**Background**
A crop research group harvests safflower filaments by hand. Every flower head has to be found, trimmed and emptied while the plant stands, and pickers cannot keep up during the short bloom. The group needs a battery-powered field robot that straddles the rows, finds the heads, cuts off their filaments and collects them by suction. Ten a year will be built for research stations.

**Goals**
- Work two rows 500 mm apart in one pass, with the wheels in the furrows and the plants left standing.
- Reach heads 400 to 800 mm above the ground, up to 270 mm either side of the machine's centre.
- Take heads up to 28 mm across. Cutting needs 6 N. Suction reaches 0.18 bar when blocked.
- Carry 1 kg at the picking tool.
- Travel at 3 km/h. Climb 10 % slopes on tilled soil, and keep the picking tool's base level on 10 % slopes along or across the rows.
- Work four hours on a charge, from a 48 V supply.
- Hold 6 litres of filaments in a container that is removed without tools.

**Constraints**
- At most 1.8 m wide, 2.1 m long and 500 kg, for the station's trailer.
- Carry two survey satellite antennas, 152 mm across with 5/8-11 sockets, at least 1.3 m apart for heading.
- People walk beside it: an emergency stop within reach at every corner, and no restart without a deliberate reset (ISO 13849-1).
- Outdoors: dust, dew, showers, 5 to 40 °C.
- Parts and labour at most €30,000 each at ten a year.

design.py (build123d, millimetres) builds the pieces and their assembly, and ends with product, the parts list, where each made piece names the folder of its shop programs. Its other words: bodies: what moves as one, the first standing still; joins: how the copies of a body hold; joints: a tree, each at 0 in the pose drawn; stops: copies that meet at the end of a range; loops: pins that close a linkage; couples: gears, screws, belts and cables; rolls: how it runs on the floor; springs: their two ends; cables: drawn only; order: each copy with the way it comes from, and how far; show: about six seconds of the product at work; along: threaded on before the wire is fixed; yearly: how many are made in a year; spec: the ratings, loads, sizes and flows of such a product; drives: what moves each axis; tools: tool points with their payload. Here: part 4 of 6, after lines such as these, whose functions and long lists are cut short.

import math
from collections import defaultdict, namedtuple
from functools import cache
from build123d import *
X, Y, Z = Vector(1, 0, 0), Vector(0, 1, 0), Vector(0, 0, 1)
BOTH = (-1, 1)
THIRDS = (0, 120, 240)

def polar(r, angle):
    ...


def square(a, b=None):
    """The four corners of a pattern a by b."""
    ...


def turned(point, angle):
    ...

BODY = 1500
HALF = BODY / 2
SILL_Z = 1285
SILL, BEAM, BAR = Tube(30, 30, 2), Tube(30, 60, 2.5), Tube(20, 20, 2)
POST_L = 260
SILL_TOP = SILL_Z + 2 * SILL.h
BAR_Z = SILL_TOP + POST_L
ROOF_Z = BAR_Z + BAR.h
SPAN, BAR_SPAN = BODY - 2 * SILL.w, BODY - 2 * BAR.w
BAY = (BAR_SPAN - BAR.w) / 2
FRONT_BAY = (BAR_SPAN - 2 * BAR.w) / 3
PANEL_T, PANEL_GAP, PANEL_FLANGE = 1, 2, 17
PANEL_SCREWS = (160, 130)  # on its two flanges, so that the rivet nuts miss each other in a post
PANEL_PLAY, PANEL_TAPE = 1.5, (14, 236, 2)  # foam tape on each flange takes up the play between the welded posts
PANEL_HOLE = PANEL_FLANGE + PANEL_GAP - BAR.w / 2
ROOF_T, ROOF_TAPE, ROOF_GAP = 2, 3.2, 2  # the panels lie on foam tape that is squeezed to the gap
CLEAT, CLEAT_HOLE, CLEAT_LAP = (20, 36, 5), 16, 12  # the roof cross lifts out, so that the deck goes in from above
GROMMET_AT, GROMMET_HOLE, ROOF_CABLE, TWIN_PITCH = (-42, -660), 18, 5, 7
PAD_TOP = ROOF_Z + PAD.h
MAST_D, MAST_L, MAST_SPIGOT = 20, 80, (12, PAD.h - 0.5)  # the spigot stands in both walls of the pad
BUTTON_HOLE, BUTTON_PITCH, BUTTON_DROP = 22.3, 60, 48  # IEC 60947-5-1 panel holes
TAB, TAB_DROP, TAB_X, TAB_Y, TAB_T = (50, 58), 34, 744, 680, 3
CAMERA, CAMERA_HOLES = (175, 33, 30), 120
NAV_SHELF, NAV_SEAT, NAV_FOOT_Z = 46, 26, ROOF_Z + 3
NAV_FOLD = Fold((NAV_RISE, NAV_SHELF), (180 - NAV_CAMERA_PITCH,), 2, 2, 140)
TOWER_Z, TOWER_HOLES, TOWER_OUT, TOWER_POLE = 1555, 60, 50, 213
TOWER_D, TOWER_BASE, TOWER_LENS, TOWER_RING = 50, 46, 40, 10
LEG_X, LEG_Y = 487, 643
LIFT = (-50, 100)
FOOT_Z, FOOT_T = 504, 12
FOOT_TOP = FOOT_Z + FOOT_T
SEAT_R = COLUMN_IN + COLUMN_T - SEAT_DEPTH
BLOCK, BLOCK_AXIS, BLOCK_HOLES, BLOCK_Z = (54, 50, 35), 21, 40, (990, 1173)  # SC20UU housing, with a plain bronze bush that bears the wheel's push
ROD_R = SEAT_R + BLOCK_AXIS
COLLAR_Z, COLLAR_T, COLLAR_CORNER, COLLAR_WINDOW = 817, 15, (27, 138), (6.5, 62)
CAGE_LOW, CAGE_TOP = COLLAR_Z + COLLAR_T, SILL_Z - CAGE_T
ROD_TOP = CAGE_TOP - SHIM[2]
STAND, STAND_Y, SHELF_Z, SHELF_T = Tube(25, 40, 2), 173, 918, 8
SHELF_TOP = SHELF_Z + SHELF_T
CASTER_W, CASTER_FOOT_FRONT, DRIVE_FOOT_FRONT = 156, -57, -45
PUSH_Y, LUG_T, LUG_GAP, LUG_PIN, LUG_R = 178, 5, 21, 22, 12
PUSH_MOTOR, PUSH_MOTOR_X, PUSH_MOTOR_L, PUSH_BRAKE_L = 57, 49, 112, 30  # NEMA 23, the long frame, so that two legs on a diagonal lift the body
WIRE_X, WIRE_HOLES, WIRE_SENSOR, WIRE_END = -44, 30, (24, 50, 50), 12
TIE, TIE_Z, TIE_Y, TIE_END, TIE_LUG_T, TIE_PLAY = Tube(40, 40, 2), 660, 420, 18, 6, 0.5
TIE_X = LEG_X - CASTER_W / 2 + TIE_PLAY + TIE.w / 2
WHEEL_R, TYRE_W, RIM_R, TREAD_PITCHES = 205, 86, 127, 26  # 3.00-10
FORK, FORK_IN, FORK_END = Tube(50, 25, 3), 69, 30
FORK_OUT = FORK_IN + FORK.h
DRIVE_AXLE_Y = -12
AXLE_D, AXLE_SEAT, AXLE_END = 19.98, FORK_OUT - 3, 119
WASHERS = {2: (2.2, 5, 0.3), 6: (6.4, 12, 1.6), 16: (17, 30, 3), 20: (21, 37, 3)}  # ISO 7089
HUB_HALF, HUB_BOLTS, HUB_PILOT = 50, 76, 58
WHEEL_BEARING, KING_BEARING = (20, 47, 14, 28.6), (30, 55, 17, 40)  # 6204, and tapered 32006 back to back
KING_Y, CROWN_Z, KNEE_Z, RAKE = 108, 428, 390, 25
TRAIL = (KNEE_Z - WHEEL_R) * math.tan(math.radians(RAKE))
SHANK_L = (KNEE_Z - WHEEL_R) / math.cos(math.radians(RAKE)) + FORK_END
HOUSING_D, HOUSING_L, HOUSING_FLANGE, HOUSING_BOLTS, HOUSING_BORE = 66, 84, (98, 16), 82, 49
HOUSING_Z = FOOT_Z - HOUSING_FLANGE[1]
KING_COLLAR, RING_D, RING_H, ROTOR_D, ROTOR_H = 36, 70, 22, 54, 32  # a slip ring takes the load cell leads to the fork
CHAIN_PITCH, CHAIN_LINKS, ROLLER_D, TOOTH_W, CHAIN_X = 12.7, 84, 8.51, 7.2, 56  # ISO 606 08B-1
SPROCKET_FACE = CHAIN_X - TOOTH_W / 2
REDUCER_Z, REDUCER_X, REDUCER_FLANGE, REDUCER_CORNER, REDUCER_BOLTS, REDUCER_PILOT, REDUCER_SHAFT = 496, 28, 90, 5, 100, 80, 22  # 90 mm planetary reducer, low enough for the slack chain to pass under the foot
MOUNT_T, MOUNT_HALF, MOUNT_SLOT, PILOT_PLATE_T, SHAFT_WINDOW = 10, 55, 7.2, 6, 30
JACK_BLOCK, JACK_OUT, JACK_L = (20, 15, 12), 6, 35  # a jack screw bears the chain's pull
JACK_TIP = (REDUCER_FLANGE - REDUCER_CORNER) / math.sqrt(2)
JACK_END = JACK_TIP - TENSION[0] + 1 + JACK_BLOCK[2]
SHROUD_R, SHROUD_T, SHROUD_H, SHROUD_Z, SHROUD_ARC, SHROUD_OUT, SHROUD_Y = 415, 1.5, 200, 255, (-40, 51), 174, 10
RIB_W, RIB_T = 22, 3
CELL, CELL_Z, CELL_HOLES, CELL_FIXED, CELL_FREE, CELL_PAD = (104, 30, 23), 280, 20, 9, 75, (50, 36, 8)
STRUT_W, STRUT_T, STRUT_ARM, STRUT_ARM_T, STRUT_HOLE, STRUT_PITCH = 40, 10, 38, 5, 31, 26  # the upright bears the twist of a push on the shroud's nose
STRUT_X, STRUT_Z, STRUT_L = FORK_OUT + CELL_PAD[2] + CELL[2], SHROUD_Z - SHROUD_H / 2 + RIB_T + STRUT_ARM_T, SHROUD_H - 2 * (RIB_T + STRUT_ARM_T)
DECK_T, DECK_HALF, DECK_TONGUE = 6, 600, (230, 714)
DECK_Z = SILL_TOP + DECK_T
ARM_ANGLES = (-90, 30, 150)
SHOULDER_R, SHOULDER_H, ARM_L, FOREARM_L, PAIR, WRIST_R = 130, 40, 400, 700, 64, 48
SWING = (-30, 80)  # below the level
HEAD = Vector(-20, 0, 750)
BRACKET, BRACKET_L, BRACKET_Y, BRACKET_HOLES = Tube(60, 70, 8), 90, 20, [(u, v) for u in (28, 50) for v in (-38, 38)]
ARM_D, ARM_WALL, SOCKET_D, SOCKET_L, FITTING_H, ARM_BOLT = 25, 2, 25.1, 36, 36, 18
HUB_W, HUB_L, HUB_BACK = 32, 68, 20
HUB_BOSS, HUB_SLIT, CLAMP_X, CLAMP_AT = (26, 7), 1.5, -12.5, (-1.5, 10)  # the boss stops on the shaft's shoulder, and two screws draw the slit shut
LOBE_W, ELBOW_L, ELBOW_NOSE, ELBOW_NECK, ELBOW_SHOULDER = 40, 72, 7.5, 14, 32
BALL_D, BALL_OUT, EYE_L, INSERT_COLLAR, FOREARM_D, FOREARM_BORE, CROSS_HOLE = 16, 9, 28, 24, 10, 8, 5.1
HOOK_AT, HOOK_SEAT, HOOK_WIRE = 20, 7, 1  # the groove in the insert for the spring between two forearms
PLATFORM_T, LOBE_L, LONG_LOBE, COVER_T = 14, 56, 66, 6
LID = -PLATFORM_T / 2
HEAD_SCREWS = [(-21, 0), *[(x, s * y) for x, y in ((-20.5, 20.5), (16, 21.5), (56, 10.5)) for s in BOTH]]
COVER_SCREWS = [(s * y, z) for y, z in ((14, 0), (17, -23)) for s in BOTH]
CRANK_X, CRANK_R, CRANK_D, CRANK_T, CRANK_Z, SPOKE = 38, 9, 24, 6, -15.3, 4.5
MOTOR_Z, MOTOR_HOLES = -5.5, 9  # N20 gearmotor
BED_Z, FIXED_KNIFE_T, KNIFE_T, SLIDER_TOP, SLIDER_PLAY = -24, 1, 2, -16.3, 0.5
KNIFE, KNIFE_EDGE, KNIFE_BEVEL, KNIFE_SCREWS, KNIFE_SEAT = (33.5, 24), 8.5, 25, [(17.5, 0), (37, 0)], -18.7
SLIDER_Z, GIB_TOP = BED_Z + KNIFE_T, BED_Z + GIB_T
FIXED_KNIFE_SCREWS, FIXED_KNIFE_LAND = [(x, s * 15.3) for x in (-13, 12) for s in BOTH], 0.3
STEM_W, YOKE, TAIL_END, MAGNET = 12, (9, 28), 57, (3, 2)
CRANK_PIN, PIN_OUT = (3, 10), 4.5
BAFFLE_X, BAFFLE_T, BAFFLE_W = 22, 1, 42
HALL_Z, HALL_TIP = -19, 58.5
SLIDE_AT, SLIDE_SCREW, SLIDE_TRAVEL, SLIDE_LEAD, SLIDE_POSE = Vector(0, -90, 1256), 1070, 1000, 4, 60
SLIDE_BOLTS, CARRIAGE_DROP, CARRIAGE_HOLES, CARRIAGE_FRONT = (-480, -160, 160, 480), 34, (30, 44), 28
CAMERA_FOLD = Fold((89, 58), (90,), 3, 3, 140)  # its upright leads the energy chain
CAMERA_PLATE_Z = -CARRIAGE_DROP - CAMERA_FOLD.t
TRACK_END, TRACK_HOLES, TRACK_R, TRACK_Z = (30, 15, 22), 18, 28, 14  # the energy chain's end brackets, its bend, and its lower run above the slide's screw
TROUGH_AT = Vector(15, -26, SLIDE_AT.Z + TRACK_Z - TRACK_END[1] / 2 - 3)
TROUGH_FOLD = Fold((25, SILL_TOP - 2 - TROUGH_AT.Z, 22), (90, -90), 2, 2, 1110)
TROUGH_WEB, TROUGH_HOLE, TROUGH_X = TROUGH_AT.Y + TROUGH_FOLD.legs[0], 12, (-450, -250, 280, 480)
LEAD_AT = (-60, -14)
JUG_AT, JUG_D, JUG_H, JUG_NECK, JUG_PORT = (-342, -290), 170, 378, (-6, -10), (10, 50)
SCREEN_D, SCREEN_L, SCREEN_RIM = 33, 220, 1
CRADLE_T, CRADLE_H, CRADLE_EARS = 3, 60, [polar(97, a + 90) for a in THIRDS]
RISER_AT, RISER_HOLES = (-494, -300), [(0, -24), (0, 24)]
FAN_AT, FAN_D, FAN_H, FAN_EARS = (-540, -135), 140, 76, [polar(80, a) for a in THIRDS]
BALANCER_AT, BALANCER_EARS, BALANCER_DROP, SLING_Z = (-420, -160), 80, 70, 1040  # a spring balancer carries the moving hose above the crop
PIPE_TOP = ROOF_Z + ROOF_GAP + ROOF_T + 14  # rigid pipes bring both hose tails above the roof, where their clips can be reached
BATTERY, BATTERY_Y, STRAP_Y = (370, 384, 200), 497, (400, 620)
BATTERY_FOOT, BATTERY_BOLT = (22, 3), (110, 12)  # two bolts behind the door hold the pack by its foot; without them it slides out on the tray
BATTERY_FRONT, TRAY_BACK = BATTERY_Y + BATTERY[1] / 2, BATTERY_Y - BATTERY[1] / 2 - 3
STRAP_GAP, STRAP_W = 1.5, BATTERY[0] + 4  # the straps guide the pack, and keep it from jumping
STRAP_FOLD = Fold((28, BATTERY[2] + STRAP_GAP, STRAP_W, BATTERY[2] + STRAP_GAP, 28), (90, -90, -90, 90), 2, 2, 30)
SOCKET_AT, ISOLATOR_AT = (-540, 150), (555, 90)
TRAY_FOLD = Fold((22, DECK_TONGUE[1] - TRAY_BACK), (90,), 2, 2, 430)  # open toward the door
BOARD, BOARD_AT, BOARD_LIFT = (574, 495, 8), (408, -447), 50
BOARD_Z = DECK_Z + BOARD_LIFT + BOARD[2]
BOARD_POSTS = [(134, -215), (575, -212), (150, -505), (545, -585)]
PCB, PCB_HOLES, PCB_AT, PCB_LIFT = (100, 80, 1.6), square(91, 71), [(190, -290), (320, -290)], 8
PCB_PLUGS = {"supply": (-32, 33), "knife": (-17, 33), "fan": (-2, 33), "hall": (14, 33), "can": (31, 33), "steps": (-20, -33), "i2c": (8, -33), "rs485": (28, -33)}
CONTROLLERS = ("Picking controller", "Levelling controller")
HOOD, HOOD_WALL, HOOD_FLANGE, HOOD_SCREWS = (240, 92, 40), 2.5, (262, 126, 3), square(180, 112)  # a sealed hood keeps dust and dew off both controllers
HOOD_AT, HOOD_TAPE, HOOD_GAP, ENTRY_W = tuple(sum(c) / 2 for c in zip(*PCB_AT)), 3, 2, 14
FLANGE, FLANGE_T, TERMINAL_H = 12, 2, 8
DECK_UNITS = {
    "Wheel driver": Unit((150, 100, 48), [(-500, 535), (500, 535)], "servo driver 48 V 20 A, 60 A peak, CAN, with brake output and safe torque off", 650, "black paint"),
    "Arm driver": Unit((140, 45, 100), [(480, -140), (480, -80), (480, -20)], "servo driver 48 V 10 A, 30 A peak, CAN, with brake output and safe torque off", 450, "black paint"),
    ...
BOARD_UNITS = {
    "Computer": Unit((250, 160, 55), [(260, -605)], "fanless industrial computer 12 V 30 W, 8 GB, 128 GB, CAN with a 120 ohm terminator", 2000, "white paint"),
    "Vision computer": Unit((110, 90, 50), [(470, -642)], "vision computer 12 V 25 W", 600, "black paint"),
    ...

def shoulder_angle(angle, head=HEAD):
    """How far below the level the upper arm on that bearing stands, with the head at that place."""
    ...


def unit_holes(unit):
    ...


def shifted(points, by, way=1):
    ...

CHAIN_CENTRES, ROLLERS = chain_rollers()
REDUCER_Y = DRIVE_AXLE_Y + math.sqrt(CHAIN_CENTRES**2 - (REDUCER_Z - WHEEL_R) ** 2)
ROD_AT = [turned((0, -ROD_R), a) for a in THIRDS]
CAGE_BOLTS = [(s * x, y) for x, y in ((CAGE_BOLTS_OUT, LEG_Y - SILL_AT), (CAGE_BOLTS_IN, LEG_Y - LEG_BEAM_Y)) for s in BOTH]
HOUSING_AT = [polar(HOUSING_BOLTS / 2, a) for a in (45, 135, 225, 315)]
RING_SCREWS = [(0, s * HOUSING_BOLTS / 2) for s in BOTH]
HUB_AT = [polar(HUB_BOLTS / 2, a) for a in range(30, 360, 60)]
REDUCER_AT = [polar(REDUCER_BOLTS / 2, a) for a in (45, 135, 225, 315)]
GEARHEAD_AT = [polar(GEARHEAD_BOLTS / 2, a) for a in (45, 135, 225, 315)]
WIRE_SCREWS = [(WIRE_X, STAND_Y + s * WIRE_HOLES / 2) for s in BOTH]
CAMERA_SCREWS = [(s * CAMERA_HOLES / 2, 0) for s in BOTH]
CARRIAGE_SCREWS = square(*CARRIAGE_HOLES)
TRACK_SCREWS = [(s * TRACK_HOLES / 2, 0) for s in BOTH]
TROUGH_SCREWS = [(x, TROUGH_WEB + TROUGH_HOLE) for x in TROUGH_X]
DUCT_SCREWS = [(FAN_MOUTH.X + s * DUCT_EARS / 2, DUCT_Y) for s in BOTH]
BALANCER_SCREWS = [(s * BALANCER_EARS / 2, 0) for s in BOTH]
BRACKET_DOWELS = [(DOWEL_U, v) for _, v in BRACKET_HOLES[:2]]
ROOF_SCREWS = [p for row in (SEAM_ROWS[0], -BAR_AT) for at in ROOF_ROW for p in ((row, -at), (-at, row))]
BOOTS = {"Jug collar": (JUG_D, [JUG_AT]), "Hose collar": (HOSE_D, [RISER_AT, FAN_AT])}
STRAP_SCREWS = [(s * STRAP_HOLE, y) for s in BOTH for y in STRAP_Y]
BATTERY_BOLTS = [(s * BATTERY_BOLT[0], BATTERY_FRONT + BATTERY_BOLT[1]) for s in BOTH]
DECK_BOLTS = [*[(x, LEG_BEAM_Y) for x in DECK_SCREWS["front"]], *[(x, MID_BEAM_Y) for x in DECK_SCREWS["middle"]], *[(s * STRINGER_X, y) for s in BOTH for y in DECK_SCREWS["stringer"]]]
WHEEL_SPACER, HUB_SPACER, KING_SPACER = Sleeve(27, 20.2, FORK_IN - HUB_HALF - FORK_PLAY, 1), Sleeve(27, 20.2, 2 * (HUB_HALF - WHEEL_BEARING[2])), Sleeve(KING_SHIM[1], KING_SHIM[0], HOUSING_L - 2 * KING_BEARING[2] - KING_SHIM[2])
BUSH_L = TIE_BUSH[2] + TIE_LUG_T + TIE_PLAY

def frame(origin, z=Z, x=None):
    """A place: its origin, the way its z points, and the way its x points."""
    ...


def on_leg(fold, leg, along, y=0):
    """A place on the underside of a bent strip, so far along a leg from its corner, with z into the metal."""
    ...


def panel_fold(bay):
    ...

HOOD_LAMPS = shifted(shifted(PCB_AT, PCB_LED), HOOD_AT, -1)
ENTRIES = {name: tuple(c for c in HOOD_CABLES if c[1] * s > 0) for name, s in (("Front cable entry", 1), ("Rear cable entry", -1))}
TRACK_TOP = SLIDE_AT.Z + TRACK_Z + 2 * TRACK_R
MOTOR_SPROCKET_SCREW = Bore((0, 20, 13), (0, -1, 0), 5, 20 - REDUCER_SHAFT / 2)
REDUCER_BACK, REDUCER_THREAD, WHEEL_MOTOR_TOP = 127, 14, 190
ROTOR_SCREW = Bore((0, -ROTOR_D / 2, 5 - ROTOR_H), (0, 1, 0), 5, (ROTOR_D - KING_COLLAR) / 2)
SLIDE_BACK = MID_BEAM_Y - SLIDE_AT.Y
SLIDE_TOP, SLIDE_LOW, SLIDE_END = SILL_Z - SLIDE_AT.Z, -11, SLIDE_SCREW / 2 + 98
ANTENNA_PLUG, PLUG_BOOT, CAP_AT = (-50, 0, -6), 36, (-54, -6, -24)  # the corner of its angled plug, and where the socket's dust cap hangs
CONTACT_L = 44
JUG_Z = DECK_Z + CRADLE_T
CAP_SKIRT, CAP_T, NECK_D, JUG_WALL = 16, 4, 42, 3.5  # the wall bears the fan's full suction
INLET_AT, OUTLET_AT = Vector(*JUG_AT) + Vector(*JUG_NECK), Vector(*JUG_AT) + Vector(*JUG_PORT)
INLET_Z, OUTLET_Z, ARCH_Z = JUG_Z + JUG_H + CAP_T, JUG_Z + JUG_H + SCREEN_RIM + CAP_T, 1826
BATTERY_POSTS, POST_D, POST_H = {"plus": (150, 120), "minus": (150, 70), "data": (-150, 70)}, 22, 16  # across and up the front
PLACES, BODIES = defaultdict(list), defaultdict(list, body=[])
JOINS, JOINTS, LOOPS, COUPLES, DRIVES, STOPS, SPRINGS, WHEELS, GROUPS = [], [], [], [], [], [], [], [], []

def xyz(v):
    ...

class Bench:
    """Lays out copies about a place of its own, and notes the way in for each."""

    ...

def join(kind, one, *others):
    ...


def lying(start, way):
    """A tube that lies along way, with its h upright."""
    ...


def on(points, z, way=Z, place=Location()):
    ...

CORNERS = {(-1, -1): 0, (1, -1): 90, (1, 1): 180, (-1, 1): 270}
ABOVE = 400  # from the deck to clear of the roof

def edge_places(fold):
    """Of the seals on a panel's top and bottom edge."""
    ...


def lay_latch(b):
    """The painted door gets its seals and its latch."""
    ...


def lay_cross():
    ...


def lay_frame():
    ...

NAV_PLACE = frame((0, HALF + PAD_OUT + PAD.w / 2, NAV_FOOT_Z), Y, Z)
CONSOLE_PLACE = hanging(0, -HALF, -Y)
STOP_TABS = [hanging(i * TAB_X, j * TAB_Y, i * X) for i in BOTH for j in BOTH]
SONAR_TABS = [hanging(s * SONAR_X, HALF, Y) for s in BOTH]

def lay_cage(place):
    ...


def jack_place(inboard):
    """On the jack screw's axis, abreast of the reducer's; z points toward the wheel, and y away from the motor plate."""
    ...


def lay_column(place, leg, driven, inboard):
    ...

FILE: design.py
def lay_rod(place, leg):
    """A guide rod with its blocks and bellows, on the column's outer face."""
    b = Bench(place)
    guide = b.put("Guide rod", Pos(0, -ROD_R, CAGE_LOW))
    seats = [frame((0, -SEAT_R, z), -Y, X) for z in BLOCK_Z]
    low = b.put("Long bellows", Pos(0, -ROD_R, CAGE_LOW), -Z, 150)
    join("clamp", b.put("Bellows clip", Pos(0, -ROD_R, CAGE_LOW), -Z, 20), low)
    lower = b.put("Guide block", seats[0], Z, 330, leg)
    middle = b.put("Middle bellows", Pos(0, -ROD_R, BLOCK_Z[0] + BLOCK[1] / 2), Z, 280, leg)
    join("snap", middle, lower, b.put("Guide block", seats[1], Z, 150, leg))
    high = b.put("Short bellows", frame((0, -ROD_R, ROD_TOP), -Z, -X), Z, 100)
    join("clamp", b.put("Bellows clip", frame((0, -ROD_R, ROD_TOP), -Z, -X), Z, 20), high)
    for boot, fixed, moving in ((low, CAGE_LOW, BLOCK_Z[0] - BLOCK[1] / 2), (high, ROD_TOP, BLOCK_Z[1] + BLOCK[1] / 2)):
        join("press", boot, guide)
        SPRINGS.append({"copy": boot, "from": ["body", b.point((0, -ROD_R, fixed))], "to": [leg, b.point((0, -ROD_R, moving))]})
    return b, seats


def lay_fork(place, body):
    """A caster's fork, about its kingpin."""
    b = Bench(place, body)
    crown = b.put("Crown", lying((-FORK_OUT, 0, CROWN_Z + FORK.h / 2), X))
    join("weld", b.put("Kingpin", Pos(0, 0, CROWN_Z)), crown)
    slant = Z.rotate(Axis.X, -RAKE)
    for s in BOTH:
        knee = Vector(s * (FORK_IN + FORK.h / 2), 0, KNEE_Z)
        upper = b.put("Fork knee", frame(knee, Z, Y), -Z)
        lower = b.put("Fork shank", frame(knee - slant * SHANK_L, slant, Y.rotate(Axis.X, -RAKE)), -Z)
        join("weld", upper, crown, lower)
        join("weld", b.put("Fork sleeve", frame((s * FORK_IN, -TRAIL, WHEEL_R), s * X), s * X), lower)
        join("weld", b.put("Cell pad", frame((s * FORK_OUT, CELL_FIXED - TRAIL, CELL_Z), s * X, Y), s * X), lower)
    return b


def lay_wheel(b, name, fork, hub, driven):
    """Puts a wheel into its fork; hub has its z along the axle."""
    w = Bench(b.place * hub, name)
    rim, tyre = w.step([w.copy("Rim"), w.copy("Tyre")])
    w.put("Hub spacer", Pos(0, 0, -HUB_SPACER.length / 2), Z, 110, fork)
    for s in BOTH:
        w.bearing("Wheel bearing", frame(Z * s * HUB_SPACER.length / 2, s * Z), fork, name, s * Z, rim)
        join("press", w.put("Hub seal", frame(Z * s * (SPROCKET_FACE + 5), -s * Z), s * Z, 20), rim)
    sprocket = driven and w.put("Wheel sprocket", Pos(0, 0, CHAIN_X))
    if driven:
        w.screw("Bolt M8x20", on(HUB_AT, CHAIN_X + TOOTH_W / 2))
    for s in BOTH:
        w.put("Wheel spacer", frame(Z * s * HUB_HALF, s * Z), s * Z, 30, fork)
    b.fit(w, name, -Z, 260)
    axis = Plane(hub).z_dir
    b.put("Axle", hub, axis, 2 * AXLE_END + 10, fork)
    for s in BOTH:
        b.screw("Washer M16", [hub * frame(Z * s * FORK_OUT, s * Z)], 30, fork)
        b.screw("Lock nut M16", [hub * frame(Z * s * (FORK_OUT + WASHERS[16][2]), s * Z)], 30, fork)
    JOINTS.append({"name": name, "type": "hinge", "on": fork, "moves": name, "at": w.point((0, 0, 0)), "axis": [-1, 0, 0]})
    WHEELS.append([name, tyre])
    return sprocket

def lay_shrouds(b, name, fork, axle):
    """Each shroud hangs on a load cell; axle is on the floor under the wheel, with y forward."""
    s_ = Bench(b.place * axle, fork)
    for s, side in zip(BOTH, ("left", "right")):
        cell = frame((s * (FORK_OUT + CELL_PAD[2]), CELL_FIXED, CELL_Z), s * X, Y)
        s_.put("Load cell", cell, s * X)
        s_.screw("Screw M8x30", on([(k * CELL_HOLES / 2, 0) for k in BOTH], CELL[2], place=cell))
        t = Bench(s_.place * Pos(s * STRUT_X, CELL_FREE, STRUT_Z), fork)
        strut = t.put("Shroud strut", frame((0, 0, 0), s * X, s * Y))
        for z, way in ((-STRUT_ARM_T, -Z), (STRUT_L, Z)):
            join("weld", t.put("Strut arm", frame(Z * z, Z, -s * Y), way), strut)
        s_.fit(t, f"{name} {side} strut", s * X)
        s_.screw("Screw M8x25", on([(CELL_FREE - CELL_FIXED + k * CELL_HOLES / 2, 0) for k in BOTH], CELL[2] + STRUT_T, place=cell))
        g = Bench(s_.place * frame((s * (SHROUD_OUT - SHROUD_R), SHROUD_Y, SHROUD_Z), s * Z, s * X), fork)
        start = Vector(polar(1, SHROUD_ARC[0]))
        shroud = g.put("Shroud", frame(start * SHROUD_R, -start, Z.cross(start)))
        join("weld", shroud, *g.put_all("Shroud rib", [Pos(0, 0, z) for z in (-SHROUD_H / 2, SHROUD_H / 2 - RIB_T)], -X, 200))
        s_.fit(g, f"{name} {side} shroud", s * X, 180)
        for up in BOTH:
            s_.screw("Button screw M6x10", on([(s * (STRUT_X + STRUT_HOLE), CELL_FREE + k * STRUT_PITCH / 2) for k in BOTH], SHROUD_Z + up * SHROUD_H / 2, up * Z))
    b.steps += s_.steps


def lay_caster(b, name, leg):
    fork = f"{name} fork"
    h = Bench(b.place * Pos(0, KING_Y, HOUSING_Z), leg)
    housing = h.put("Kingpin housing")
    h.bearing("Kingpin bearing", Location(), fork, leg, -Z, housing)
    h.put("Kingpin spacer", Pos(0, 0, KING_BEARING[2]), Z, 80, fork)
    h.put("Kingpin shim", Pos(0, 0, KING_BEARING[2] + KING_SPACER.length), Z, 30, fork)
    h.bearing("Kingpin bearing", Pos(0, 0, HOUSING_L - KING_BEARING[2]), fork, leg, Z, housing)
    h.step([h.copy("Slip ring"), h.copy("Slip ring rotor", body=fork)], -Z, 20)
    h.screw("Screw M4x8", on(RING_SCREWS, -3, -Z), 40)
    b.fit(h, f"{name} housing", -Z, 100)
    for s in BOTH:
        b.screw("Screw M8x25", on([p for p in shifted(HOUSING_AT, (0, KING_Y)) if p[0] * s > 0], FOOT_TOP), body=leg, then=[X * s * 200])
    b.fit(lay_fork(b.place * Pos(0, KING_Y), fork), fork, -Z, 130)
    b.screw("Washer M20", [Pos(0, KING_Y, HOUSING_Z + HOUSING_L)], 35, fork)
    b.screw("Lock nut M20", [Pos(0, KING_Y, HOUSING_Z + HOUSING_L + WASHERS[20][2])], 30, fork)
    b.screw("Set screw M5x8", [frame((0, KING_Y - KING_COLLAR / 2 - 8, HOUSING_Z + ROTOR_SCREW.at[2]), -Y)], 14, fork)
    join("press", b.put("Dust cap", Pos(0, KING_Y, HOUSING_Z + HOUSING_L), Z, 40, leg), housing)
    b.joint(f"{name} swivel", "hinge", leg, fork, (0, KING_Y, HOUSING_Z + HOUSING_L / 2), Z)
    lay_wheel(b, f"{name} wheel", fork, frame((0, KING_Y - TRAIL, WHEEL_R), X, Y), False)
    lay_shrouds(b, name, fork, Pos(0, KING_Y - TRAIL))


def lay_drive(b, name, leg, inboard):
    wheel, shaft = f"{name} wheel", f"{name} motor"
    line = Vector(0, REDUCER_Y - DRIVE_AXLE_Y, REDUCER_Z - WHEEL_R)
    hub = frame((0, DRIVE_AXLE_Y, WHEEL_R), inboard * X, line)
    flange = frame((inboard * REDUCER_X, REDUCER_Y, REDUCER_Z), inboard * X, inboard * Y)
    b.put("Pilot plate", flange, -inboard * X, 30, leg)
    unit = b.step([b.copy("Wheel gearmotor", flange, leg), b.copy("Wheel gearmotor shaft", hub * Pos(CHAIN_CENTRES, 0, REDUCER_X), shaft)], -inboard * X, 70)
    b.screw("Washer M6", on(REDUCER_AT, PILOT_PLATE_T + MOUNT_T, place=flange), 10, leg)
    b.screw("Screw M6x30", on(REDUCER_AT, PILOT_PLATE_T + MOUNT_T + WASHERS[6][2], place=flange), body=leg)
    b.screw("Nut M6", [jack_place(inboard) * Pos(0, 0, JACK_END)], 10, leg)
    b.screw("Bolt M6x35", [jack_place(inboard) * Pos(0, 0, JACK_TIP + JACK_L)], body=leg)
    pinion = hub * Pos(CHAIN_CENTRES, 0, CHAIN_X)
    small = b.put("Motor sprocket", pinion, inboard * X, 50, shaft)
    b.screw("Set screw M5x8", [pinion * frame(Vector(MOTOR_SPROCKET_SCREW.at) - Y, Y)], 12, shaft)
    large = lay_wheel(b, wheel, leg, hub, True)
    b.steps.append({"put": [chain := b.copy("Chain", hub * Pos(0, 0, CHAIN_X), leg)], "in_place": "opened"})
    JOINTS.append({"name": shaft, "type": "hinge", "on": leg, "moves": shaft, "at": b.point(flange.position), "axis": [-1, 0, 0]})
    COUPLES.append({"follows": shaft, "drive": wheel, "between": [small, large], "belt": chain})
    DRIVES.append({"joint": wheel, "by": unit, "rated": 130, "peak": 180, "speed": 300, "brake": True})  # the driver's limit, which spares the reducer's shaft
    lay_shrouds(b, name, leg, Pos(0, DRIVE_AXLE_Y) * Rot(0, 0, 180))


def leg_place(i, j):
    return Pos(i * LEG_X, j * LEG_Y) * Rot(0, 0, 180 * (j > 0))


def leg_name(i, j):
    return f"{'front' if j > 0 else 'rear'} {'right' if i > 0 else 'left'}"


def lay_leg(i, j):
    name, place = leg_name(i, j), leg_place(i, j)
    leg, b = f"{name} leg", Bench(place)
    b.fit(lay_cage(place), f"{name} cage")
    b.fit(lay_column(place, leg, j > 0, i * j), f"{name} column", -Z, 430)
    for k, angle in enumerate(THIRDS):
        dressed, seats = lay_rod(place * Rot(0, 0, angle), leg)
        b.fit(dressed, f"{name} rod {k + 1}", Vector(turned((0, -1), angle)), 120)
        b.put("Rod shim", Pos(*ROD_AT[k], ROD_TOP), Vector(turned((0, -1), angle)), 120)
        b.screw("Screw M5x40", [p for seat in seats for p in on(square(BLOCK_HOLES), BLOCK[2], place=Rot(0, 0, angle) * seat)], body=leg)
    for at in ROD_AT:
        b.screw("Screw M8x30", on([at], COLLAR_Z, -Z), then=[Vector(at) * 4])
    b.screw("Screw M8x20", on(ROD_AT, SILL_Z))
    pin = Pos(0, PUSH_Y, SHELF_TOP + LUG_PIN)
    _, barrel, ram = b.step([b.copy("Push rod", pin, leg), b.copy("Push rod tube", pin, leg), b.copy("Push rod ram", pin)], X, 150)
    for z, body in ((SHELF_TOP + LUG_PIN, leg), (CAGE_TOP - LUG_PIN, "body")):
        b.screw("Screw M8x45", [frame((0, PUSH_Y + LUG_GAP / 2 + LUG_T, z), Y, X)], body=body)
        b.screw("Lock nut M8", [frame((0, PUSH_Y - LUG_GAP / 2 - LUG_T, z), -Y, X)], 16, body)
    b.put("Draw wire sensor", Pos(WIRE_X, STAND_Y, SHELF_TOP), Y, 90, leg)
    b.screw("Screw M4x16", on(WIRE_SCREWS, SHELF_Z, -Z), body=leg)
    b.put("Wire end", Pos(WIRE_X, STAND_Y, CAGE_TOP), -Z, 10)
    b.joint(f"{name} lift", "slide", "body", leg, (0, 0, sum(BLOCK_Z) / 2), -Z, range=list(LIFT))
    STOPS.extend({"joint": f"{name} lift", "at": end, "between": [barrel, ram]} for end in LIFT)
    DRIVES.append({"joint": f"{name} lift", "by": [barrel, ram], "rated": 3000, "peak": 3750, "speed": 10, "brake": True})  # the stepper turns a ball screw of lead 5 through 5:1 gears
    if j > 0:
        lay_drive(b, name, leg, i * j)
    else:
        lay_caster(b, name, leg)
    return b


def lay_tie(b, i):
    tie = f"{leg_name(i, 1).split()[1]} tie"
    g = Bench(body=tie)
    tube_ = g.put("Tie", lying((i * TIE_X, -TIE_Y - TIE_END, TIE_Z), Y))
    join("weld", tube_, *g.put_all("Tie sleeve", [frame((i * TIE_X - TIE.w / 2, j * TIE_Y, TIE_Z), X) for j in BOTH], X))
    b.fit(g, tie)
    flange = TIE_X - TIE.w / 2 - BUSH_L
    b.put_all("Tie bush", [frame((i * flange, j * TIE_Y, TIE_Z), i * X) for j in BOTH], -i * X, 30, tie)
    b.screw("Screw M10x65", [frame((i * flange, j * TIE_Y, TIE_Z), -i * X) for j in BOTH], body=tie)
    for j in BOTH:
        b.screw("Lock nut M10", [frame((i * (TIE_X + TIE.w / 2), j * TIE_Y, TIE_Z), i * X)], 30, tie, [Y * -j * 250, X * i * 400])
    x = i * (LEG_X - (CASTER_W + TIE_LUG_T) / 2)
    b.joint(tie, "hinge", f"{leg_name(i, 1)} leg", tie, (x, TIE_Y, TIE_Z), X, range=[-10.5, 10.5])
    LOOPS.append({"between": [f"{leg_name(i, -1)} leg", tie], "type": "slot", "at": [x, -TIE_Y, TIE_Z], "axis": [1, 0, 0], "along": [0, 1, 0]})


def shoulder_place(angle):
    """x points outward, and y along the axis toward the servo."""
    return Rot(0, 0, angle) * Pos(SHOULDER_R, 0, DECK_Z + SHOULDER_H)


def arm_place(angle):
    return shoulder_place(angle) * Rot(0, shoulder_angle(angle), 0)


def lay_arm(b, k, angle):
    """The upper arm is bonded and pinned in a jig; it goes on to its servo, and both are lowered on to the deck."""
    arm, seat, swung = f"arm {k}", Bench(shoulder_place(angle)), Bench(arm_place(angle), f"arm {k}")
    hub = swung.put("Arm hub", Rot(-90, 0, 0))
    tube_ = swung.put("Arm tube", frame(X * (HUB_L - SOCKET_L), X, Y), X, 45)
    join("glue", tube_, hub, swung.put("Elbow block", Pos(ARM_L, 0, 0) * Rot(-90, 0, 0), X, 45))
    bolts = [(HUB_L - ARM_BOLT, 0), (ARM_L - ELBOW_L + ARM_BOLT, 0)]
    swung.screw("Screw M5x45", on(bolts, FITTING_H / 2))
    swung.screw("Lock nut M5", on(bolts, -FITTING_H / 2, -Z), 12)
    seat.put("Servo bracket", frame((0, BRACKET_Y, -SHOULDER_H), X, Y))
    flange = frame(Y * (BRACKET_Y + BRACKET.wall), -Y, X)
    unit = seat.step([seat.copy("Arm servo", flange), swung.copy("Arm servo shaft", flange)], Y, 50)
    seat.screw("Button screw M5x16", on(GEARHEAD_AT, BRACKET.wall, place=flange))
    seat.fit(swung, f"upper {arm}", -Y, 40)
    rest = shoulder_angle(angle)
    seat.screw("Screw M6x35", on([(CLAMP_X, y) for y in CLAMP_AT], FITTING_H / 2, place=Rot(0, rest, 0)), body=arm)
    join("clamp", hub, unit[1])
    join("press", "Deck-1", *b.put_all("Dowel", on([(v, BRACKET_Y + u) for u, v in BRACKET_DOWELS], -SHOULDER_H - DECK_T, place=seat.place), Z, 20))
    b.fit(seat, f"servo and {arm}", Z, ABOVE + 100)
    b.screw("Screw M6x14", on([(v, BRACKET_Y + u) for u, v in BRACKET_HOLES], BRACKET.wall - SHOULDER_H, place=seat.place))
    seat.joint(f"shoulder {k}", "hinge", "body", arm, (0, 0, 0), Y, range=[round(end - rest, 1) for end in SWING])
    DRIVES.append({"joint": f"shoulder {k}", "by": unit, "rated": 24, "peak": 72, "speed": 900, "brake": True})


def forearm_ends(angle, side):
    across = Vector(polar(1, angle + 90))
    return (arm_place(angle) * Pos(ARM_L, side * PAIR / 2)).position, HEAD + Vector(polar(WRIST_R, angle)) + across * side * PAIR / 2, across


def cross_bolt(b, centre, across, body):
    b.screw("Screw M5x90", [frame(centre + across * (PAIR / 2 + BALL_OUT), across)], body=body)
    b.screw("Lock nut M5", [frame(centre - across * (PAIR / 2 + BALL_OUT), -across)], 14, body, [Z * -300])


def lay_forearms(b, k, angle):
    for side, letter in zip(BOTH, "ab"):
        elbow, wrist, across = forearm_ends(angle, side)
        name, line = f"forearm {k}{letter}", (wrist - elbow).normalized()
        g = Bench(body=name)
        tube_ = g.put("Forearm tube", frame(elbow + line * (EYE_L + INSERT_COLLAR), line))
        for at, way, body in ((elbow, line, f"arm {k}"), (wrist, -line, "head")):  # the ends are screwed tight first, then bonded in line in a jig
            e = Bench(body=name)
            join("glue", e.put("Forearm insert", frame(at + way * EYE_L, -way)), tube_)
            e.step([e.copy("Rod end", frame(at, way, across - way * across.dot(way))), e.copy("Rod end ball", frame(at, across * side), body)], -way, 20)
            g.fit(e, f"{name} end at the {body}", -way, 30)
        b.fit(g, name, across * side, 30, [Vector(-(elbow + wrist).X / 2, 0, -560), Y * BODY])
        b.joint(f"elbow {k}{letter}", "ball", f"arm {k}", name, elbow, across, range={"tilt": [-35, 35], "lean": [-35, 35], "turn": [-90, 90]})
        if (k, letter) == (1, "a"):
            b.joint("wrist", "ball", name, "head", wrist, across, range={"tilt": [-35, 35], "lean": [-35, 35], "turn": [-90, 90]})
        else:
            LOOPS.append({"between": [name, "head"], "type": "ball", "at": xyz(wrist), "axis": xyz(across)})
    cross_bolt(b, elbow - across * PAIR / 2, across, f"arm {k}")
    for hook in (elbow + line * (EYE_L + HOOK_AT), wrist - line * (EYE_L + HOOK_AT)):
        spring = b.copy("Forearm spring", frame(hook, -across, line.cross(across)), name)
        b.steps.append({"put": [spring], "in_place": "opened"})
        SPRINGS.append({"copy": spring, "from": [name, xyz(hook)], "to": [f"forearm {k}a", xyz(hook - across * PAIR)]})


HEAD_PLACE = Pos(HEAD) * Rot(0, 0, ARM_ANGLES[2])


def lay_cuff(b, place, tail, then=()):
    """The end of the moving hose, on a hose tail that stands along the place's z."""
    join("press", cuff := b.put("Hose cuff", place, Plane(place).z_dir, 20, then=then), tail)
    join("clamp", b.put("Hose clip", place * Pos(0, 0, 2), Plane(place).z_dir, 20, then=then), cuff)


def lay_head():
    b, c, s = Bench(HEAD_PLACE, "head"), Bench(HEAD_PLACE, "head"), Bench(HEAD_PLACE, "knife")
    platform = b.put("Platform")
    join("glue", spigot := b.put("Hose spigot", Pos(0, 0, -LID)), platform)
    for angle in THIRDS:
        join("glue", b.put("Lobe sleeve", Rot(0, 0, angle) * frame((WRIST_R, -LOBE_W / 2, 0), Y), Vector(polar(1, angle + 90)), 50), platform)
    unit = b.step([b.copy("Knife motor", Pos(CRANK_X, 0, MOTOR_Z)), b.copy("Knife motor shaft", Pos(CRANK_X, 0, MOTOR_Z), "crank")], Z, 30)
    b.screw("Screw M1.6x3", on([(CRANK_X, k * MOTOR_HOLES / 2) for k in BOTH], LID, -Z))
    disc = b.put("Crank disc", Pos(CRANK_X, 0, CRANK_Z), -Z, 20, "crank")
    b.screw("Set screw M2.5x10", [frame((CRANK_X - 11, 0, CRANK_Z + CRANK_T / 2), -X)], 14, "crank")
    join("press", b.put("Crank pin", Pos(CRANK_X + CRANK_R, 0, CRANK_Z - PIN_OUT), -Z, 20, "crank"), disc)
    c.put("Shear chamber")
    c.put("Fixed knife", Pos(0, 0, BED_Z - FIXED_KNIFE_T), Z, 30)
    slider = s.put("Slider")
    s.put("Moving knife", Pos(KNIFE_EDGE, 0, BED_Z), -Z, 20)
    s.screw("Washer M2", on(KNIFE_SCREWS, KNIFE_SEAT), 10)
    s.screw("Screw M2x5", on(KNIFE_SCREWS, KNIFE_SEAT + WASHERS[2][2]))
    join("glue", s.put("Magnet", frame((TAIL_END, 0, HALL_Z), -X), X, 10), slider)
    g = Bench(HEAD_PLACE, "head")
    g.put("Knife guide", Pos(0, 0, BED_Z))
    g.fit(s, "knife", X, 70)
    c.fit(g, "guided knife", Z, 30)
    c.screw("Tapping screw 2.2x9.5", on(FIXED_KNIFE_SCREWS, GIB_TOP), 25)
    c.put("Baffle", frame((BAFFLE_X, 0, GIB_TOP), X, Y), Z, 30)
    b.fit(c, "chamber", -Z, 30)
    b.screw("Tapping screw 2.2x19", on(HEAD_SCREWS, -LID))
    cover = frame(X * LONG_LOBE, X, Y)
    b.put("End cover", cover, X, 20)
    b.screw("Tapping screw 2.2x13", on(COVER_SCREWS, COVER_T, place=cover))
    b.put("Hall sensor", frame((HALL_TIP, 0, HALL_Z), X), X, 20)
    b.screw("Sensor nut", [frame((LONG_LOBE + COVER_T, 0, HALL_Z), X, Y)], 45)
    lay_cuff(b, Pos(0, 0, 6 - LID) * Rot(0, 0, -90), spigot)
    b.joint("crank", "hinge", "head", "crank", (CRANK_X, 0, MOTOR_Z), Z)
    b.joint("knife", "slide", "head", "knife", (KNIFE_EDGE + KNIFE[0] / 2, 0, BED_Z + KNIFE_T / 2), -X, range=[0, 2 * CRANK_R])
    LOOPS.append({"between": ["knife", "crank"], "type": "slot", "at": b.point((CRANK_X + CRANK_R, 0, CRANK_Z - 3)), "axis": [0, 0, 1], "along": b.way(Y)})
    DRIVES.append({"joint": "crank", "by": unit, "rated": 0.1, "peak": 0.25, "speed": 1080})
    return b


def lay_track_end(b, at, out):
    b.put("Track end", frame(at, out, X), out, 30)
    b.screw("Button screw M3x25", on(TRACK_SCREWS, TRACK_END[2], place=frame(at, out, X)))


def lay_slide(b):
    s = Bench(Pos(SLIDE_AT), "carriage")
    unit = s.step([s.copy("Slide", body="body"), s.copy("Slide screw", Rot(0, 90, 0), "slide screw"), s.copy("Carriage", Pos(SLIDE_POSE, 0, 0))], -Z, 40)
    s.screw("Screw M5x50", on([(x, SLIDE_BACK) for x in SLIDE_BOLTS], SLIDE_LOW, -Z), body="body")
    c = Bench(Pos(SLIDE_AT + X * SLIDE_POSE), "carriage")
    c.put("Camera plate", frame((0, -CARRIAGE_FRONT, CAMERA_PLATE_Z), Z, Y))
    c.put("Picking camera", Pos(0, 0, CAMERA_PLATE_Z - CAMERA[1] / 2) * Rot(90, 0, 0), -Z, 20)
    c.screw("Button screw M3x8", on(CAMERA_SCREWS, -CARRIAGE_DROP))
    lay_track_end(c, (0, CAMERA_FOLD.legs[0] - CARRIAGE_FRONT, TRACK_Z), Y)
    s.fit(c, "camera", -Z, 80)
    s.screw("Button screw M4x8", on(shifted(CARRIAGE_SCREWS, (SLIDE_POSE, 0)), CAMERA_PLATE_Z, -Z))
    t = Bench()
    t.put("Trough", frame(TROUGH_AT, Z, Y))
    lay_track_end(t, (0, TROUGH_WEB - TROUGH_FOLD.t, TRACK_TOP), -Y)
    b.steps += s.steps
    b.fit(t, "trough", Y, 40, [Z * -200])
    b.screw("Screw M4x8", on(TROUGH_SCREWS, SILL_TOP - TROUGH_FOLD.t, -Z), 200)
    ends = [k * SLIDE_TRAVEL / 2 - SLIDE_POSE for k in BOTH]
    s.joint("camera slide", "slide", "body", "carriage", (SLIDE_POSE, 0, 0), X, range=ends)
    s.joint("slide screw", "hinge", "body", "slide screw", (0, 0, 0), X)
    STOPS.extend({"joint": "camera slide", "at": end, "between": [unit[2], unit[0]]} for end in ends)
    COUPLES.append({"follows": "slide screw", "drive": "camera slide", "ratio": -360 / SLIDE_LEAD, "between": unit[1:], "unit": True})
    DRIVES.append({"joint": "camera slide", "by": unit[:2], "rated": 250, "peak": 400, "speed": 40})


def lay_units(b, units, z, screw):
    for name, unit in units.items():
        b.put_all(name, on(unit.places, z), Z, ABOVE)
    b.screw(screw, on([p for unit in units.values() for p in unit_holes(unit)], z + FLANGE_T), ABOVE)


def lay_electrics(b):
    lay_units(b, DECK_UNITS, DECK_Z, "Screw M4x8")
    b.put("Charge socket", Pos(*SOCKET_AT, SILL_TOP), -Z, 40)
    b.screw("Panel nut", [Pos(*SOCKET_AT, DECK_Z)], 30)
    b.put("Isolator", Pos(*ISOLATOR_AT, DECK_Z), Z, 50)
    b.screw("Panel nut", on([ISOLATOR_AT], SILL_TOP, -Z), 40)
    b.screw("Standoff M5x50", on(BOARD_POSTS, DECK_Z), 20)
    b.put("Control board", Pos(*BOARD_AT, BOARD_Z - BOARD[2]))
    b.screw("Screw M5x16", on(BOARD_POSTS, BOARD_Z))
    lay_units(b, BOARD_UNITS, BOARD_Z, "Screw M4x10")
    holes = [p for at in PCB_AT for p in shifted(PCB_HOLES, at)]
    b.screw("Standoff M3x8", on(holes, BOARD_Z), 20)
    for name, place in zip(CONTROLLERS, on(PCB_AT, BOARD_Z + PCB_LIFT)):
        b.put(name, place)
    b.screw("Button screw M3x6", on(holes, BOARD_Z + PCB_LIFT + PCB[2]))
    g = Bench(Pos(*HOOD_AT, BOARD_Z + HOOD_GAP))
    hood = g.put("Controller hood")
    join("glue", g.put("Hood seal", Pos(0, 0, -HOOD_TAPE), -Z, 10), hood)
    join("press", hood, *[g.put(name, Pos(0, 0, HOOD[2]), Z, 10) for name in ENTRIES])
    join("glue", hood, *g.put_all("Light pipe", on(HOOD_LAMPS, HOOD[2] + HOOD_WALL), Z, 40))
    b.fit(g, "hood", Z, ABOVE)
    b.screw("Screw M4x12", on(HOOD_SCREWS, HOOD_FLANGE[2], place=g.place), ABOVE)
    past_cleat = [Vector(0, -30, 190), Z * ABOVE]  # while the roof is off; later the pack goes through its door
    b.put("Battery tray", frame((0, TRAY_BACK, DECK_Z + TRAY_FOLD.legs[0]), Y, -Z), Z, 25, then=past_cleat)
    b.put("Battery", Pos(0, BATTERY_Y, DECK_Z + TRAY_FOLD.t), Z, 25, then=past_cleat)
    b.screw("Bolt M6x12", on(BATTERY_BOLTS, DECK_Z + TRAY_FOLD.t + BATTERY_FOOT[1]), ABOVE)
    b.put_all("Battery strap", on([(-STRAP_W / 2 - STRAP_FOLD.legs[0], y) for y in STRAP_Y], DECK_Z + TRAY_FOLD.t), Z, ABOVE)
    b.screw("Screw M6x10", on(STRAP_SCREWS, DECK_Z + TRAY_FOLD.t + STRAP_FOLD.t))


SLING_AT, SLING_WAY = Vector(*BALANCER_AT, SLING_Z), Vector(-1, -0.3, 0.15).normalized()
SLING_PLACE = frame(SLING_AT, Z - SLING_WAY * SLING_WAY.Z, SLING_WAY)
HOSE_FEET = {"Inlet hose": Vector(*RISER_AT, PIPE_TOP), "Fan hose": Vector(*FAN_AT, PIPE_TOP)}


def lay_suction(b):
    """What lies under the roof; gives the pipe for each of the jug's hoses."""
    riser = b.put("Riser", Pos(*RISER_AT, DECK_Z))
    b.put("Jug cradle", Pos(*JUG_AT, DECK_Z))
    unit = b.step([b.copy("Fan", Pos(*FAN_AT, DECK_Z)), b.copy("Fan impeller", Pos(*FAN_AT, DECK_Z), "impeller")])
    b.put("Exhaust duct", Pos(*FAN_AT, DECK_Z), Y, 12, then=[Z * ABOVE])
    b.screw("Screw M4x8", on(shifted(RISER_HOLES, RISER_AT) + shifted(DUCT_SCREWS, FAN_AT), DECK_Z + 3) + on(shifted(CRADLE_EARS, JUG_AT), DECK_Z + CRADLE_T) + on(shifted(FAN_EARS, FAN_AT), DECK_Z + FLANGE_T))
    lay_cuff(b, frame((*RISER_AT, SILL_TOP - 2), -Z, X), riser, [Z * -100, X * -400])
    b.put("Balancer", foot := frame((*BALANCER_AT, SILL_TOP), -Z, X), -Z)
    b.screw("Screw M4x8", on(BALANCER_SCREWS, FLANGE_T, place=foot), 200)
    b.put("Hose sling", SLING_PLACE, -X, 400)
    b.joint("fan", "hinge", "body", "impeller", (*FAN_AT, DECK_Z + 20), Z)
    DRIVES.append({"joint": "fan", "by": unit, "rated": 0.08, "peak": 0.12, "speed": 180000})
    join("glue", pipe := b.put("Fan pipe", Pos(*FAN_AT, DECK_Z + FAN_H), Z, ABOVE), unit[0])
    return riser, pipe


def lay_jug(b, feet):
    """The jug goes down through its collar in the roof; both caps unscrew by hand, with the hoses on."""
    join("rests", b.put("Jug", Pos(*JUG_AT, JUG_Z), Z, 320), "Jug cradle-1")
    b.put("Screen", Pos(OUTLET_AT + Z * (JUG_Z + JUG_H)), Z, SCREEN_L + 10)
    for (piece, end), start, z, tail in zip(HOSE_FEET.items(), (INLET_AT, OUTLET_AT), (INLET_Z, OUTLET_Z), feet):
        cap = b.put("Jug cap", Pos(start + Z * (z - CAP_T)), Z, 20)
        g = Bench()
        tube_ = g.put(piece, frame(start, Z, Vector(end.X, end.Y) - start))
        join("clamp", tube_, *g.put_all("Hose clip", [Pos(at + Z * 4) for at in (end, start + Z * z)], -Z, 20))
        join("press", tube_, cap, tail)
        b.fit(g, piece.lower(), Z, 60)

def lay_outside(b):
    buttons = ["Green button", "Green button", "Selector", "Yellow button", "Stop button"]
    seats = [CONSOLE_PLACE * Pos((k - 2) * BUTTON_PITCH, -BUTTON_DROP) for k in range(5)] + [tab * Pos(0, -TAB_DROP) for tab in STOP_TABS]
    for piece, seat in zip(buttons + ["Stop button"] * 4, seats):
        b.screw(piece, [seat * Pos(0, 0, TAB_T)], 20)
        b.screw("Contact block", [seat * Rot(0, 180, 0)], 15)
    b.screw("Ultrasonic sensor", [tab * Pos(0, -TAB_DROP, TAB_T) for tab in SONAR_TABS], 30)
    b.screw("Panel nut", [tab * Pos(0, -TAB_DROP) * Rot(0, 180, 0) for tab in SONAR_TABS], 25)
    for out in (-Y, X, Y, -X):
        along = Z.cross(out)
        piece, bay, bays = ("Front panel", FRONT_BAY, (0, 2)) if out == Y else ("Side panel", BAY, (0, 1))
        seats = [frame(out * (HALF - PANEL_GAP - PANEL_FLANGE) + along * (k * (bay + BAR.w) + PANEL_PLAY - BAR_SPAN / 2) + Z * (SILL_TOP + POST_L / 2), along, out) for k in bays]
        width = panel_fold(bay).legs[1]
        for seat in seats:
            g = Bench(seat)
            sheet = g.put(piece)
            for z, way in ((0, -Z), (width, Z)):
                join("glue", g.put("Panel tape", frame((PANEL_HOLE, 0, z), way, X), way, 10), sheet)
            join("glue", sheet, *g.put_all(piece.replace("panel", "seal"), edge_places(panel_fold(bay)), -X, 30))
            b.fit(g, sheet.lower(), out, 40)
        for z, way, apart in zip((PANEL_T, width - PANEL_T), (Z, -Z), PANEL_SCREWS):
            b.screw("Button screw M4x12", [p for seat in seats for p in on([(PANEL_HOLE, s * apart / 2) for s in BOTH], z, way, seat)], then=[out * -90, Z * ABOVE])
    lay_latch(b)


ROOF_PLACES = [Pos(0, 0, ROOF_Z + ROOF_GAP) * Rot(0, 0, turn) for turn in CORNERS.values()]


def lay_roof(b):
    b.fit(lay_cross(), "roof cross", Z, 300)
    b.screw("Button screw M5x8", on([polar(BAR_SPAN / 2 - CLEAT_HOLE, a) for a in CORNERS.values()], BAR_Z + BAR.wall), 40)
    join("glue", b.put("Roof seal", Pos(0, 0, ROOF_Z), Z, 260), *[f"{bar} bar-{k}" for bar in ("End", "Side", "Half") for k in (1, 2)], "Cross bar-1")
    for place in ROOF_PLACES:
        g = Bench(place)
        sheet = g.put("Roof panel" if place != ROOF_PLACES[0] else "Jug panel")
        join("press", g.put("Grommet" if place != ROOF_PLACES[2] else "Twin grommet", Pos(*GROMMET_AT), Z, 10), sheet)
        if place == ROOF_PLACES[0]:
            for boot, (_, points) in BOOTS.items():
                join("press", sheet, *g.put_all(boot, on(points, 0), Z, 10))
        b.fit(g, sheet.lower(), Z, 260)
        b.screw("Button screw M4x8", on(ROOF_SCREWS, ROOF_T, place=place))
    seat = NAV_PLACE * Location(on_leg(NAV_FOLD, 1, NAV_SEAT))
    b.put("Navigation camera", seat * frame(-Z * CAMERA[2] / 2, -Z, -Y), Y, 50)
    b.screw("Button screw M3x6", on([(0, x) for x, _ in CAMERA_SCREWS], NAV_FOLD.t, place=seat))
    seats = [Pos(0, s * HALF, PAD_TOP + MAST_L) * Rot(0, 0, 90 + 90 * s) for s in BOTH]
    b.put_all("Antenna", seats, Z, 30)
    b.put_all("Socket cap", [seat * Pos(CAP_AT) for seat in seats], -Z, 20)
    join("magnet", base := b.put("Antenna magnet", Pos(-HALF, 0, PAD_TOP)), "Antenna pad-3")
    join("glue", b.put("Radio antenna", Pos(-HALF, 0, PAD_TOP)), base)  # it is sold with the magnet potted in its foot
    foot = Pos(HALF, 0, TOWER_Z)
    tower, z = [b.copy("Tower pole", foot), b.copy("Tower base", foot * Pos(TOWER_OUT, 0, TOWER_POLE))], TOWER_POLE + TOWER_BASE
    for lens in ("Green lens", "Amber lens", "Red lens"):
        tower += [b.copy(lens, foot * Pos(TOWER_OUT, 0, z)), b.copy("Tower ring", foot * Pos(TOWER_OUT, 0, z + TOWER_LENS))]
        z += TOWER_LENS + TOWER_RING
    b.step(tower, X, 40)
    b.screw("Button screw M4x14", [foot * frame((4, 0, s * TOWER_HOLES / 2), X) for s in BOTH])


def lay_robot():
    b = Bench()
    b.fit(lay_frame(), "frame")
    for i, j in ((-1, -1), (1, -1), (-1, 1), (1, 1)):
        b.fit(lay_leg(i, j), leg_name(i, j), -Z, 60)
        b.screw("Bolt M8x70", on(CAGE_BOLTS, SILL_TOP, place=leg_place(i, j)))
    for i in BOTH:
        lay_tie(b, i)
    b.put("Deck", Pos(0, 0, SILL_TOP), Z, 20, then=[Y * -60, Z * ABOVE])
    b.screw("Screw M6x20", on(DECK_BOLTS, DECK_Z))
    join("press", b.put("Deck grommet", Pos(*LEAD_AT, SILL_TOP), Z, ABOVE), "Deck-1")
    lay_slide(b)
    for k, angle in enumerate(ARM_ANGLES, 1):
        lay_arm(b, k, angle)
        lay_forearms(b, k, angle)
    b.fit(lay_head(), "head", -Z, 80)
    for angle in ARM_ANGLES:
        cross_bolt(b, HEAD + Vector(polar(WRIST_R, angle)), Vector(polar(1, angle + 90)), "head")
    lay_outside(b)
    lay_electrics(b)
    feet = lay_suction(b)
    lay_roof(b)
    lay_jug(b, feet)
    return GROUPS + b.steps


ORDER = lay_robot()


# ---- Cables. A way is a list of corners, from a terminal to where the cable stands upright in the body
WALL, LOOM_Z, LANE, ARCH, BEND, LOOSE = 708, 1592, 8, 1500, 5, 220
Corner = namedtuple("Corner", "body at radius", defaults=(0,))
CABLES, LINKS = [], []


def way(body, place, *points, radius=0):
    return [Corner(body, (place * Pos(Vector(p))).position, radius) for p in points]


def cable(d, corners, finish="black rubber"):
    """Rounds the corners of a way; a corner without a body hangs free between its neighbours."""
    runs = [b.at - a.at for a, b in zip(corners, corners[1:])]
    through = [(corners[0].body, corners[0].at, runs[0])]
    for k, (corner, before, after) in enumerate(zip(corners[1:], runs, runs[1:]), 1):
        bodies = [corner.body or corners[k + s].body for s in BOTH]
        room = min(before.length * (0.95 if k == 1 else 0.5), after.length * (0.95 if k == len(runs) - 1 else 0.5))
        back = min(room, (corner.radius or BEND * d) * math.tan(math.radians(before.get_angle(after)) / 2))
        for body, at, run in zip(bodies, (corner.at - before.normalized() * back, corner.at + after.normalized() * back), (before, after)):
            if (at - through[-1][1]).length > 2:
                through.append((body, at, run))
    through.append((corners[-1].body, corners[-1].at, runs[-1]))
    CABLES.append({"d": d, "finish": finish, "through": [[body, xyz(at), xyz(run.normalized())] for body, at, run in through]})


def over(a, b, d):
    """The corners between two upright ends: an arch within a bay or over the middle, and otherwise a lane of the loom."""
    k = len(CABLES)
    if a.X * b.X > 0 and a.Y * b.Y > 0 or min(math.hypot(p.X, p.Y) for p in (a, b)) < 2 * SHOULDER_R + 20:
        z = min(LOOM_Z, max(ARCH + k % 6 * LANE, a.Z + 2 * BEND * d, b.Z + 2 * BEND * d))
        return [Corner("body", Vector(p.X, p.Y, z)) for p in (a, b)]
    half, z = WALL - k % 6 * LANE, LOOM_Z - k // 6 % 3 * LANE * (max(a.Z, b.Z) < LOOM_Z - 4 * LANE)
    on_loom = lambda p: (math.copysign(half, p.X), p.Y) if abs(p.X) > abs(p.Y) else (p.X, math.copysign(half, p.Y))
    bearing = lambda p: math.degrees(math.atan2(p[1], p[0]))
    start, end = on_loom(a), on_loom(b)
    swing = lambda p: (bearing(p) - bearing(start) + 180) % 360 - 180
    passed = sorted((p for p in square(2 * half) if 0 < swing(p) / swing(end) < 1), key=lambda p: abs(swing(p)))
    points = [Vector(*p, z) for p in ((a.X, a.Y), start, *passed, end, (b.X, b.Y))]
    for _ in range(2):  # corners that lie too close together, or double back, are cut off
        for p in points[1:-1]:
            before, after = [points[points.index(p) + s] - p for s in BOTH]
            room = min(before.length, after.length) / 2 / (BEND * d)
            if room < 1 or room * math.tan(math.radians(before.get_angle(after)) / 2) < 1.1:
                points.remove(p)
    return [Corner("body", p) for p in points]


def link(d, *ends, finish="black rubber"):
    """Cables from each end to the next. An end is a way, or the name of a unit's copy, whose strip shares out its terminals."""
    LINKS.extend((d, pair, finish) for pair in zip(ends, ends[1:]))


def terminals():
    ends = [end for _, pair, _ in LINKS for end in pair if isinstance(end, str)]
    strips = {}
    for copy in set(ends):
        name, _, number = copy.rpartition("-")
        (length, width, high), count = (DECK_UNITS | BOARD_UNITS)[name].size, ends.count(copy)
        strips[copy] = way("body", PLACES[name][int(number) - 1], *[((length - 10) * ((k + 0.5) / count - 0.5), width / 2 - 9, high + TERMINAL_H) for k in range(count)])
    return strips


def plug(board, name):
    return way("body", PLACES[board][0], (*PCB_PLUGS[name], PCB[2]))


def inside(*points, radius=0):
    return way("body", Location(), *points, radius=radius)


def post(name):
    """From a lug on one of the battery's posts, sideways out of the doorway."""
    x, z = BATTERY_POSTS[name]
    return way("body", PLACES["Battery"][0], *[(math.copysign(out, x), (BATTERY[1] + POST_H) / 2, z) for out in (abs(x) + POST_D / 2, FRONT_BAY / 2 + (BATTERY[2] - z) / 3 - 16)])


def hanging_loop(i, j, k, *points):
    """From a leg, by a loop that leaves room for the lift, up through the gap beside the deck."""
    leg, place, out = f"{leg_name(i, j)} leg", leg_place(i, j), -i * j
    sag = way(leg, place, (out * (130 + 9 * k), 310 + 10 * k, 790 + 14 * k), radius=LOOSE)
    return way(leg, place, *points) + sag + way("body", place, (out * (WALL - LEG_X), 420 + 22 * k, 800 + 14 * k), (out * (WALL - LEG_X), 330 + 22 * k, 1200), (out * (WALL - LEG_X), 330 + 22 * k, SILL_TOP), radius=LOOSE)


def wire_leg(i, j, driver):
    name, place, out = leg_name(i, j), leg_place(i, j), -i * j
    leg, motor_z, pot = f"{name} leg", SHELF_TOP + LUG_PIN + 100, Vector(WIRE_X - WIRE_SENSOR[0] / 2 - 30, STAND_Y, SHELF_TOP + WIRE_SENSOR[2] / 2)
    link(7, driver, hanging_loop(i, j, 3, (PUSH_MOTOR_X, PUSH_Y + PUSH_MOTOR / 2, motor_z), (PUSH_MOTOR_X, PUSH_Y + 85, motor_z)))
    link(4, "AD module-1", hanging_loop(i, j, 2, pot, pot - X * 26, pot + Vector(-26, 75, 0)))
    cable(1, way(leg, place, (WIRE_X, STAND_Y, SHELF_TOP + WIRE_SENSOR[2] + 14)) + way("body", place, (WIRE_X, STAND_Y, CAGE_TOP - WIRE_END)), "stainless steel")  # the draw wire, which its sensor pays out
    for k, s in enumerate((out, -out)):
        x, end = s * (STRUT_X - CELL[2] / 2), CELL_FIXED - (CELL[0] - CELL_FREE + CELL_FIXED) / 2
        if j > 0:
            lead = way(leg, place, (x, DRIVE_AXLE_Y - end, CELL_Z), (x, DRIVE_AXLE_Y - end + 30, CELL_Z), (x, 28, FOOT_Z))
        else:
            y, low, high = KING_Y - TRAIL + end, HOUSING_Z + ROTOR_SCREW.at[2], HOUSING_Z - RING_H / 2
            cable(4, way(f"{name} fork", place, (x, y, CELL_Z), (x, y - 28, CELL_Z), (x, y - 28, CELL_Z + 60), (x, KING_Y, KNEE_Z + 20), (x, KING_Y, low), (s * ROTOR_D / 2, KING_Y, low)))
            lead = way(leg, place, (s * RING_D / 2, KING_Y, high), (s * 70, KING_Y, high), (s * 80, 40, high - 4), (s * 108, 20, FOOT_Z), radius=40)
        link(4, "IO module-1", lead + hanging_loop(i, j, k, (s * 52, 40, 570), (s * 45, 120, 620), (out * (100 + 5 * k), 135, 690), (out * (100 + 5 * k), STAND_Y, 905), (out * (100 + 5 * k), 235, 905)))
    if j > 0:
        x, top = out * (REDUCER_BACK - REDUCER_X - 49), REDUCER_Z + 180
        for d, y in ((8, REDUCER_Y - 10), (14, REDUCER_Y + 8)):
            rise = way(leg, place, (x, y, top), (x, y, top + 50), (out * 20, y + 30, top + 105), (out * 100, y + 60, 900), radius=80)
            link(d, f"Wheel driver-{(i + 3) // 2}", rise + way("body", place, *[(out * (115 + d), y + by, z) for by, z in ((230, 1010), (50, 1200), (50, SILL_TOP))], radius=LOOSE))


def button_way(k, pole=0):
    """From the contact block of the k-th button: five on the console, then the four corner stops."""
    place = PLACES["Contact block"][k]
    back, clear = [(place * Pos(8 * pole, 0, CONTACT_L + by)).position for by in (0, 24)]
    if k < 5:
        return inside(back, clear + Y * 6, (clear.X / 2, clear.Y + 16, SILL_Z - 6), (clear.X / 2, clear.Y + 16, SILL_TOP))
    return inside(back, clear, (clear.X, clear.Y, SILL_Z + 20), (math.copysign(WALL, clear.X), clear.Y, DECK_Z + 25), (math.copysign(WALL, clear.X), clear.Y, BOARD_Z + 10))


def roof_way(panel_, by, *points):
    """Down through a roof panel's grommet, so far off its middle."""
    hole = (ROOF_PLACES[panel_] * Pos(GROMMET_AT[0] + by, GROMMET_AT[1])).position
    return inside(*points, (hole.X, hole.Y, Vector(points[-1]).Z))


def cutter_way(k, *points):
    """From the head up the third forearm and arm. It is tied at both ends of each tube and on the servo's bracket, with a free loop over each joint."""
    angle, by = ARM_ANGLES[2], 3 * k
    elbow, wrist, across = forearm_ends(angle, 1)
    line = (elbow - wrist).normalized()
    out = across.cross(line) * -math.copysign(1, across.cross(line).Z)
    tie, loop = across * (FOREARM_D / 2 + 1.5 + by), PAIR / 2 + BALL_OUT + 11 + by  # the elbow's loop runs round the head of the cross bolt
    forearm = way("forearm 3b", Location(), wrist + line * 110 + tie, elbow - line * 100 + tie, elbow + line * 14 + out * 20 + across * (loop - PAIR / 2), radius=18)
    y, top = by - 1.5, ARM_D / 2 + 1.5
    arm = way("arm 3", arm_place(angle), (ARM_L + 18, loop, 22), (ARM_L - ELBOW_L, y + 24, 28), (ARM_L - 110, y, top), (HUB_L + 12, y, top), (HUB_L - 12, y + 12, 120), radius=18)
    y, top = BRACKET_Y + BRACKET.wall / 2 + y, BRACKET.h - SHOULDER_H + 1.5
    bracket = way("body", shoulder_place(angle), (15, y, 105), (15, y, top), (-BRACKET_L / 2 - 30, y, top), radius=18)
    return way("head", HEAD_PLACE, *points, radius=30) + forearm + arm + bracket
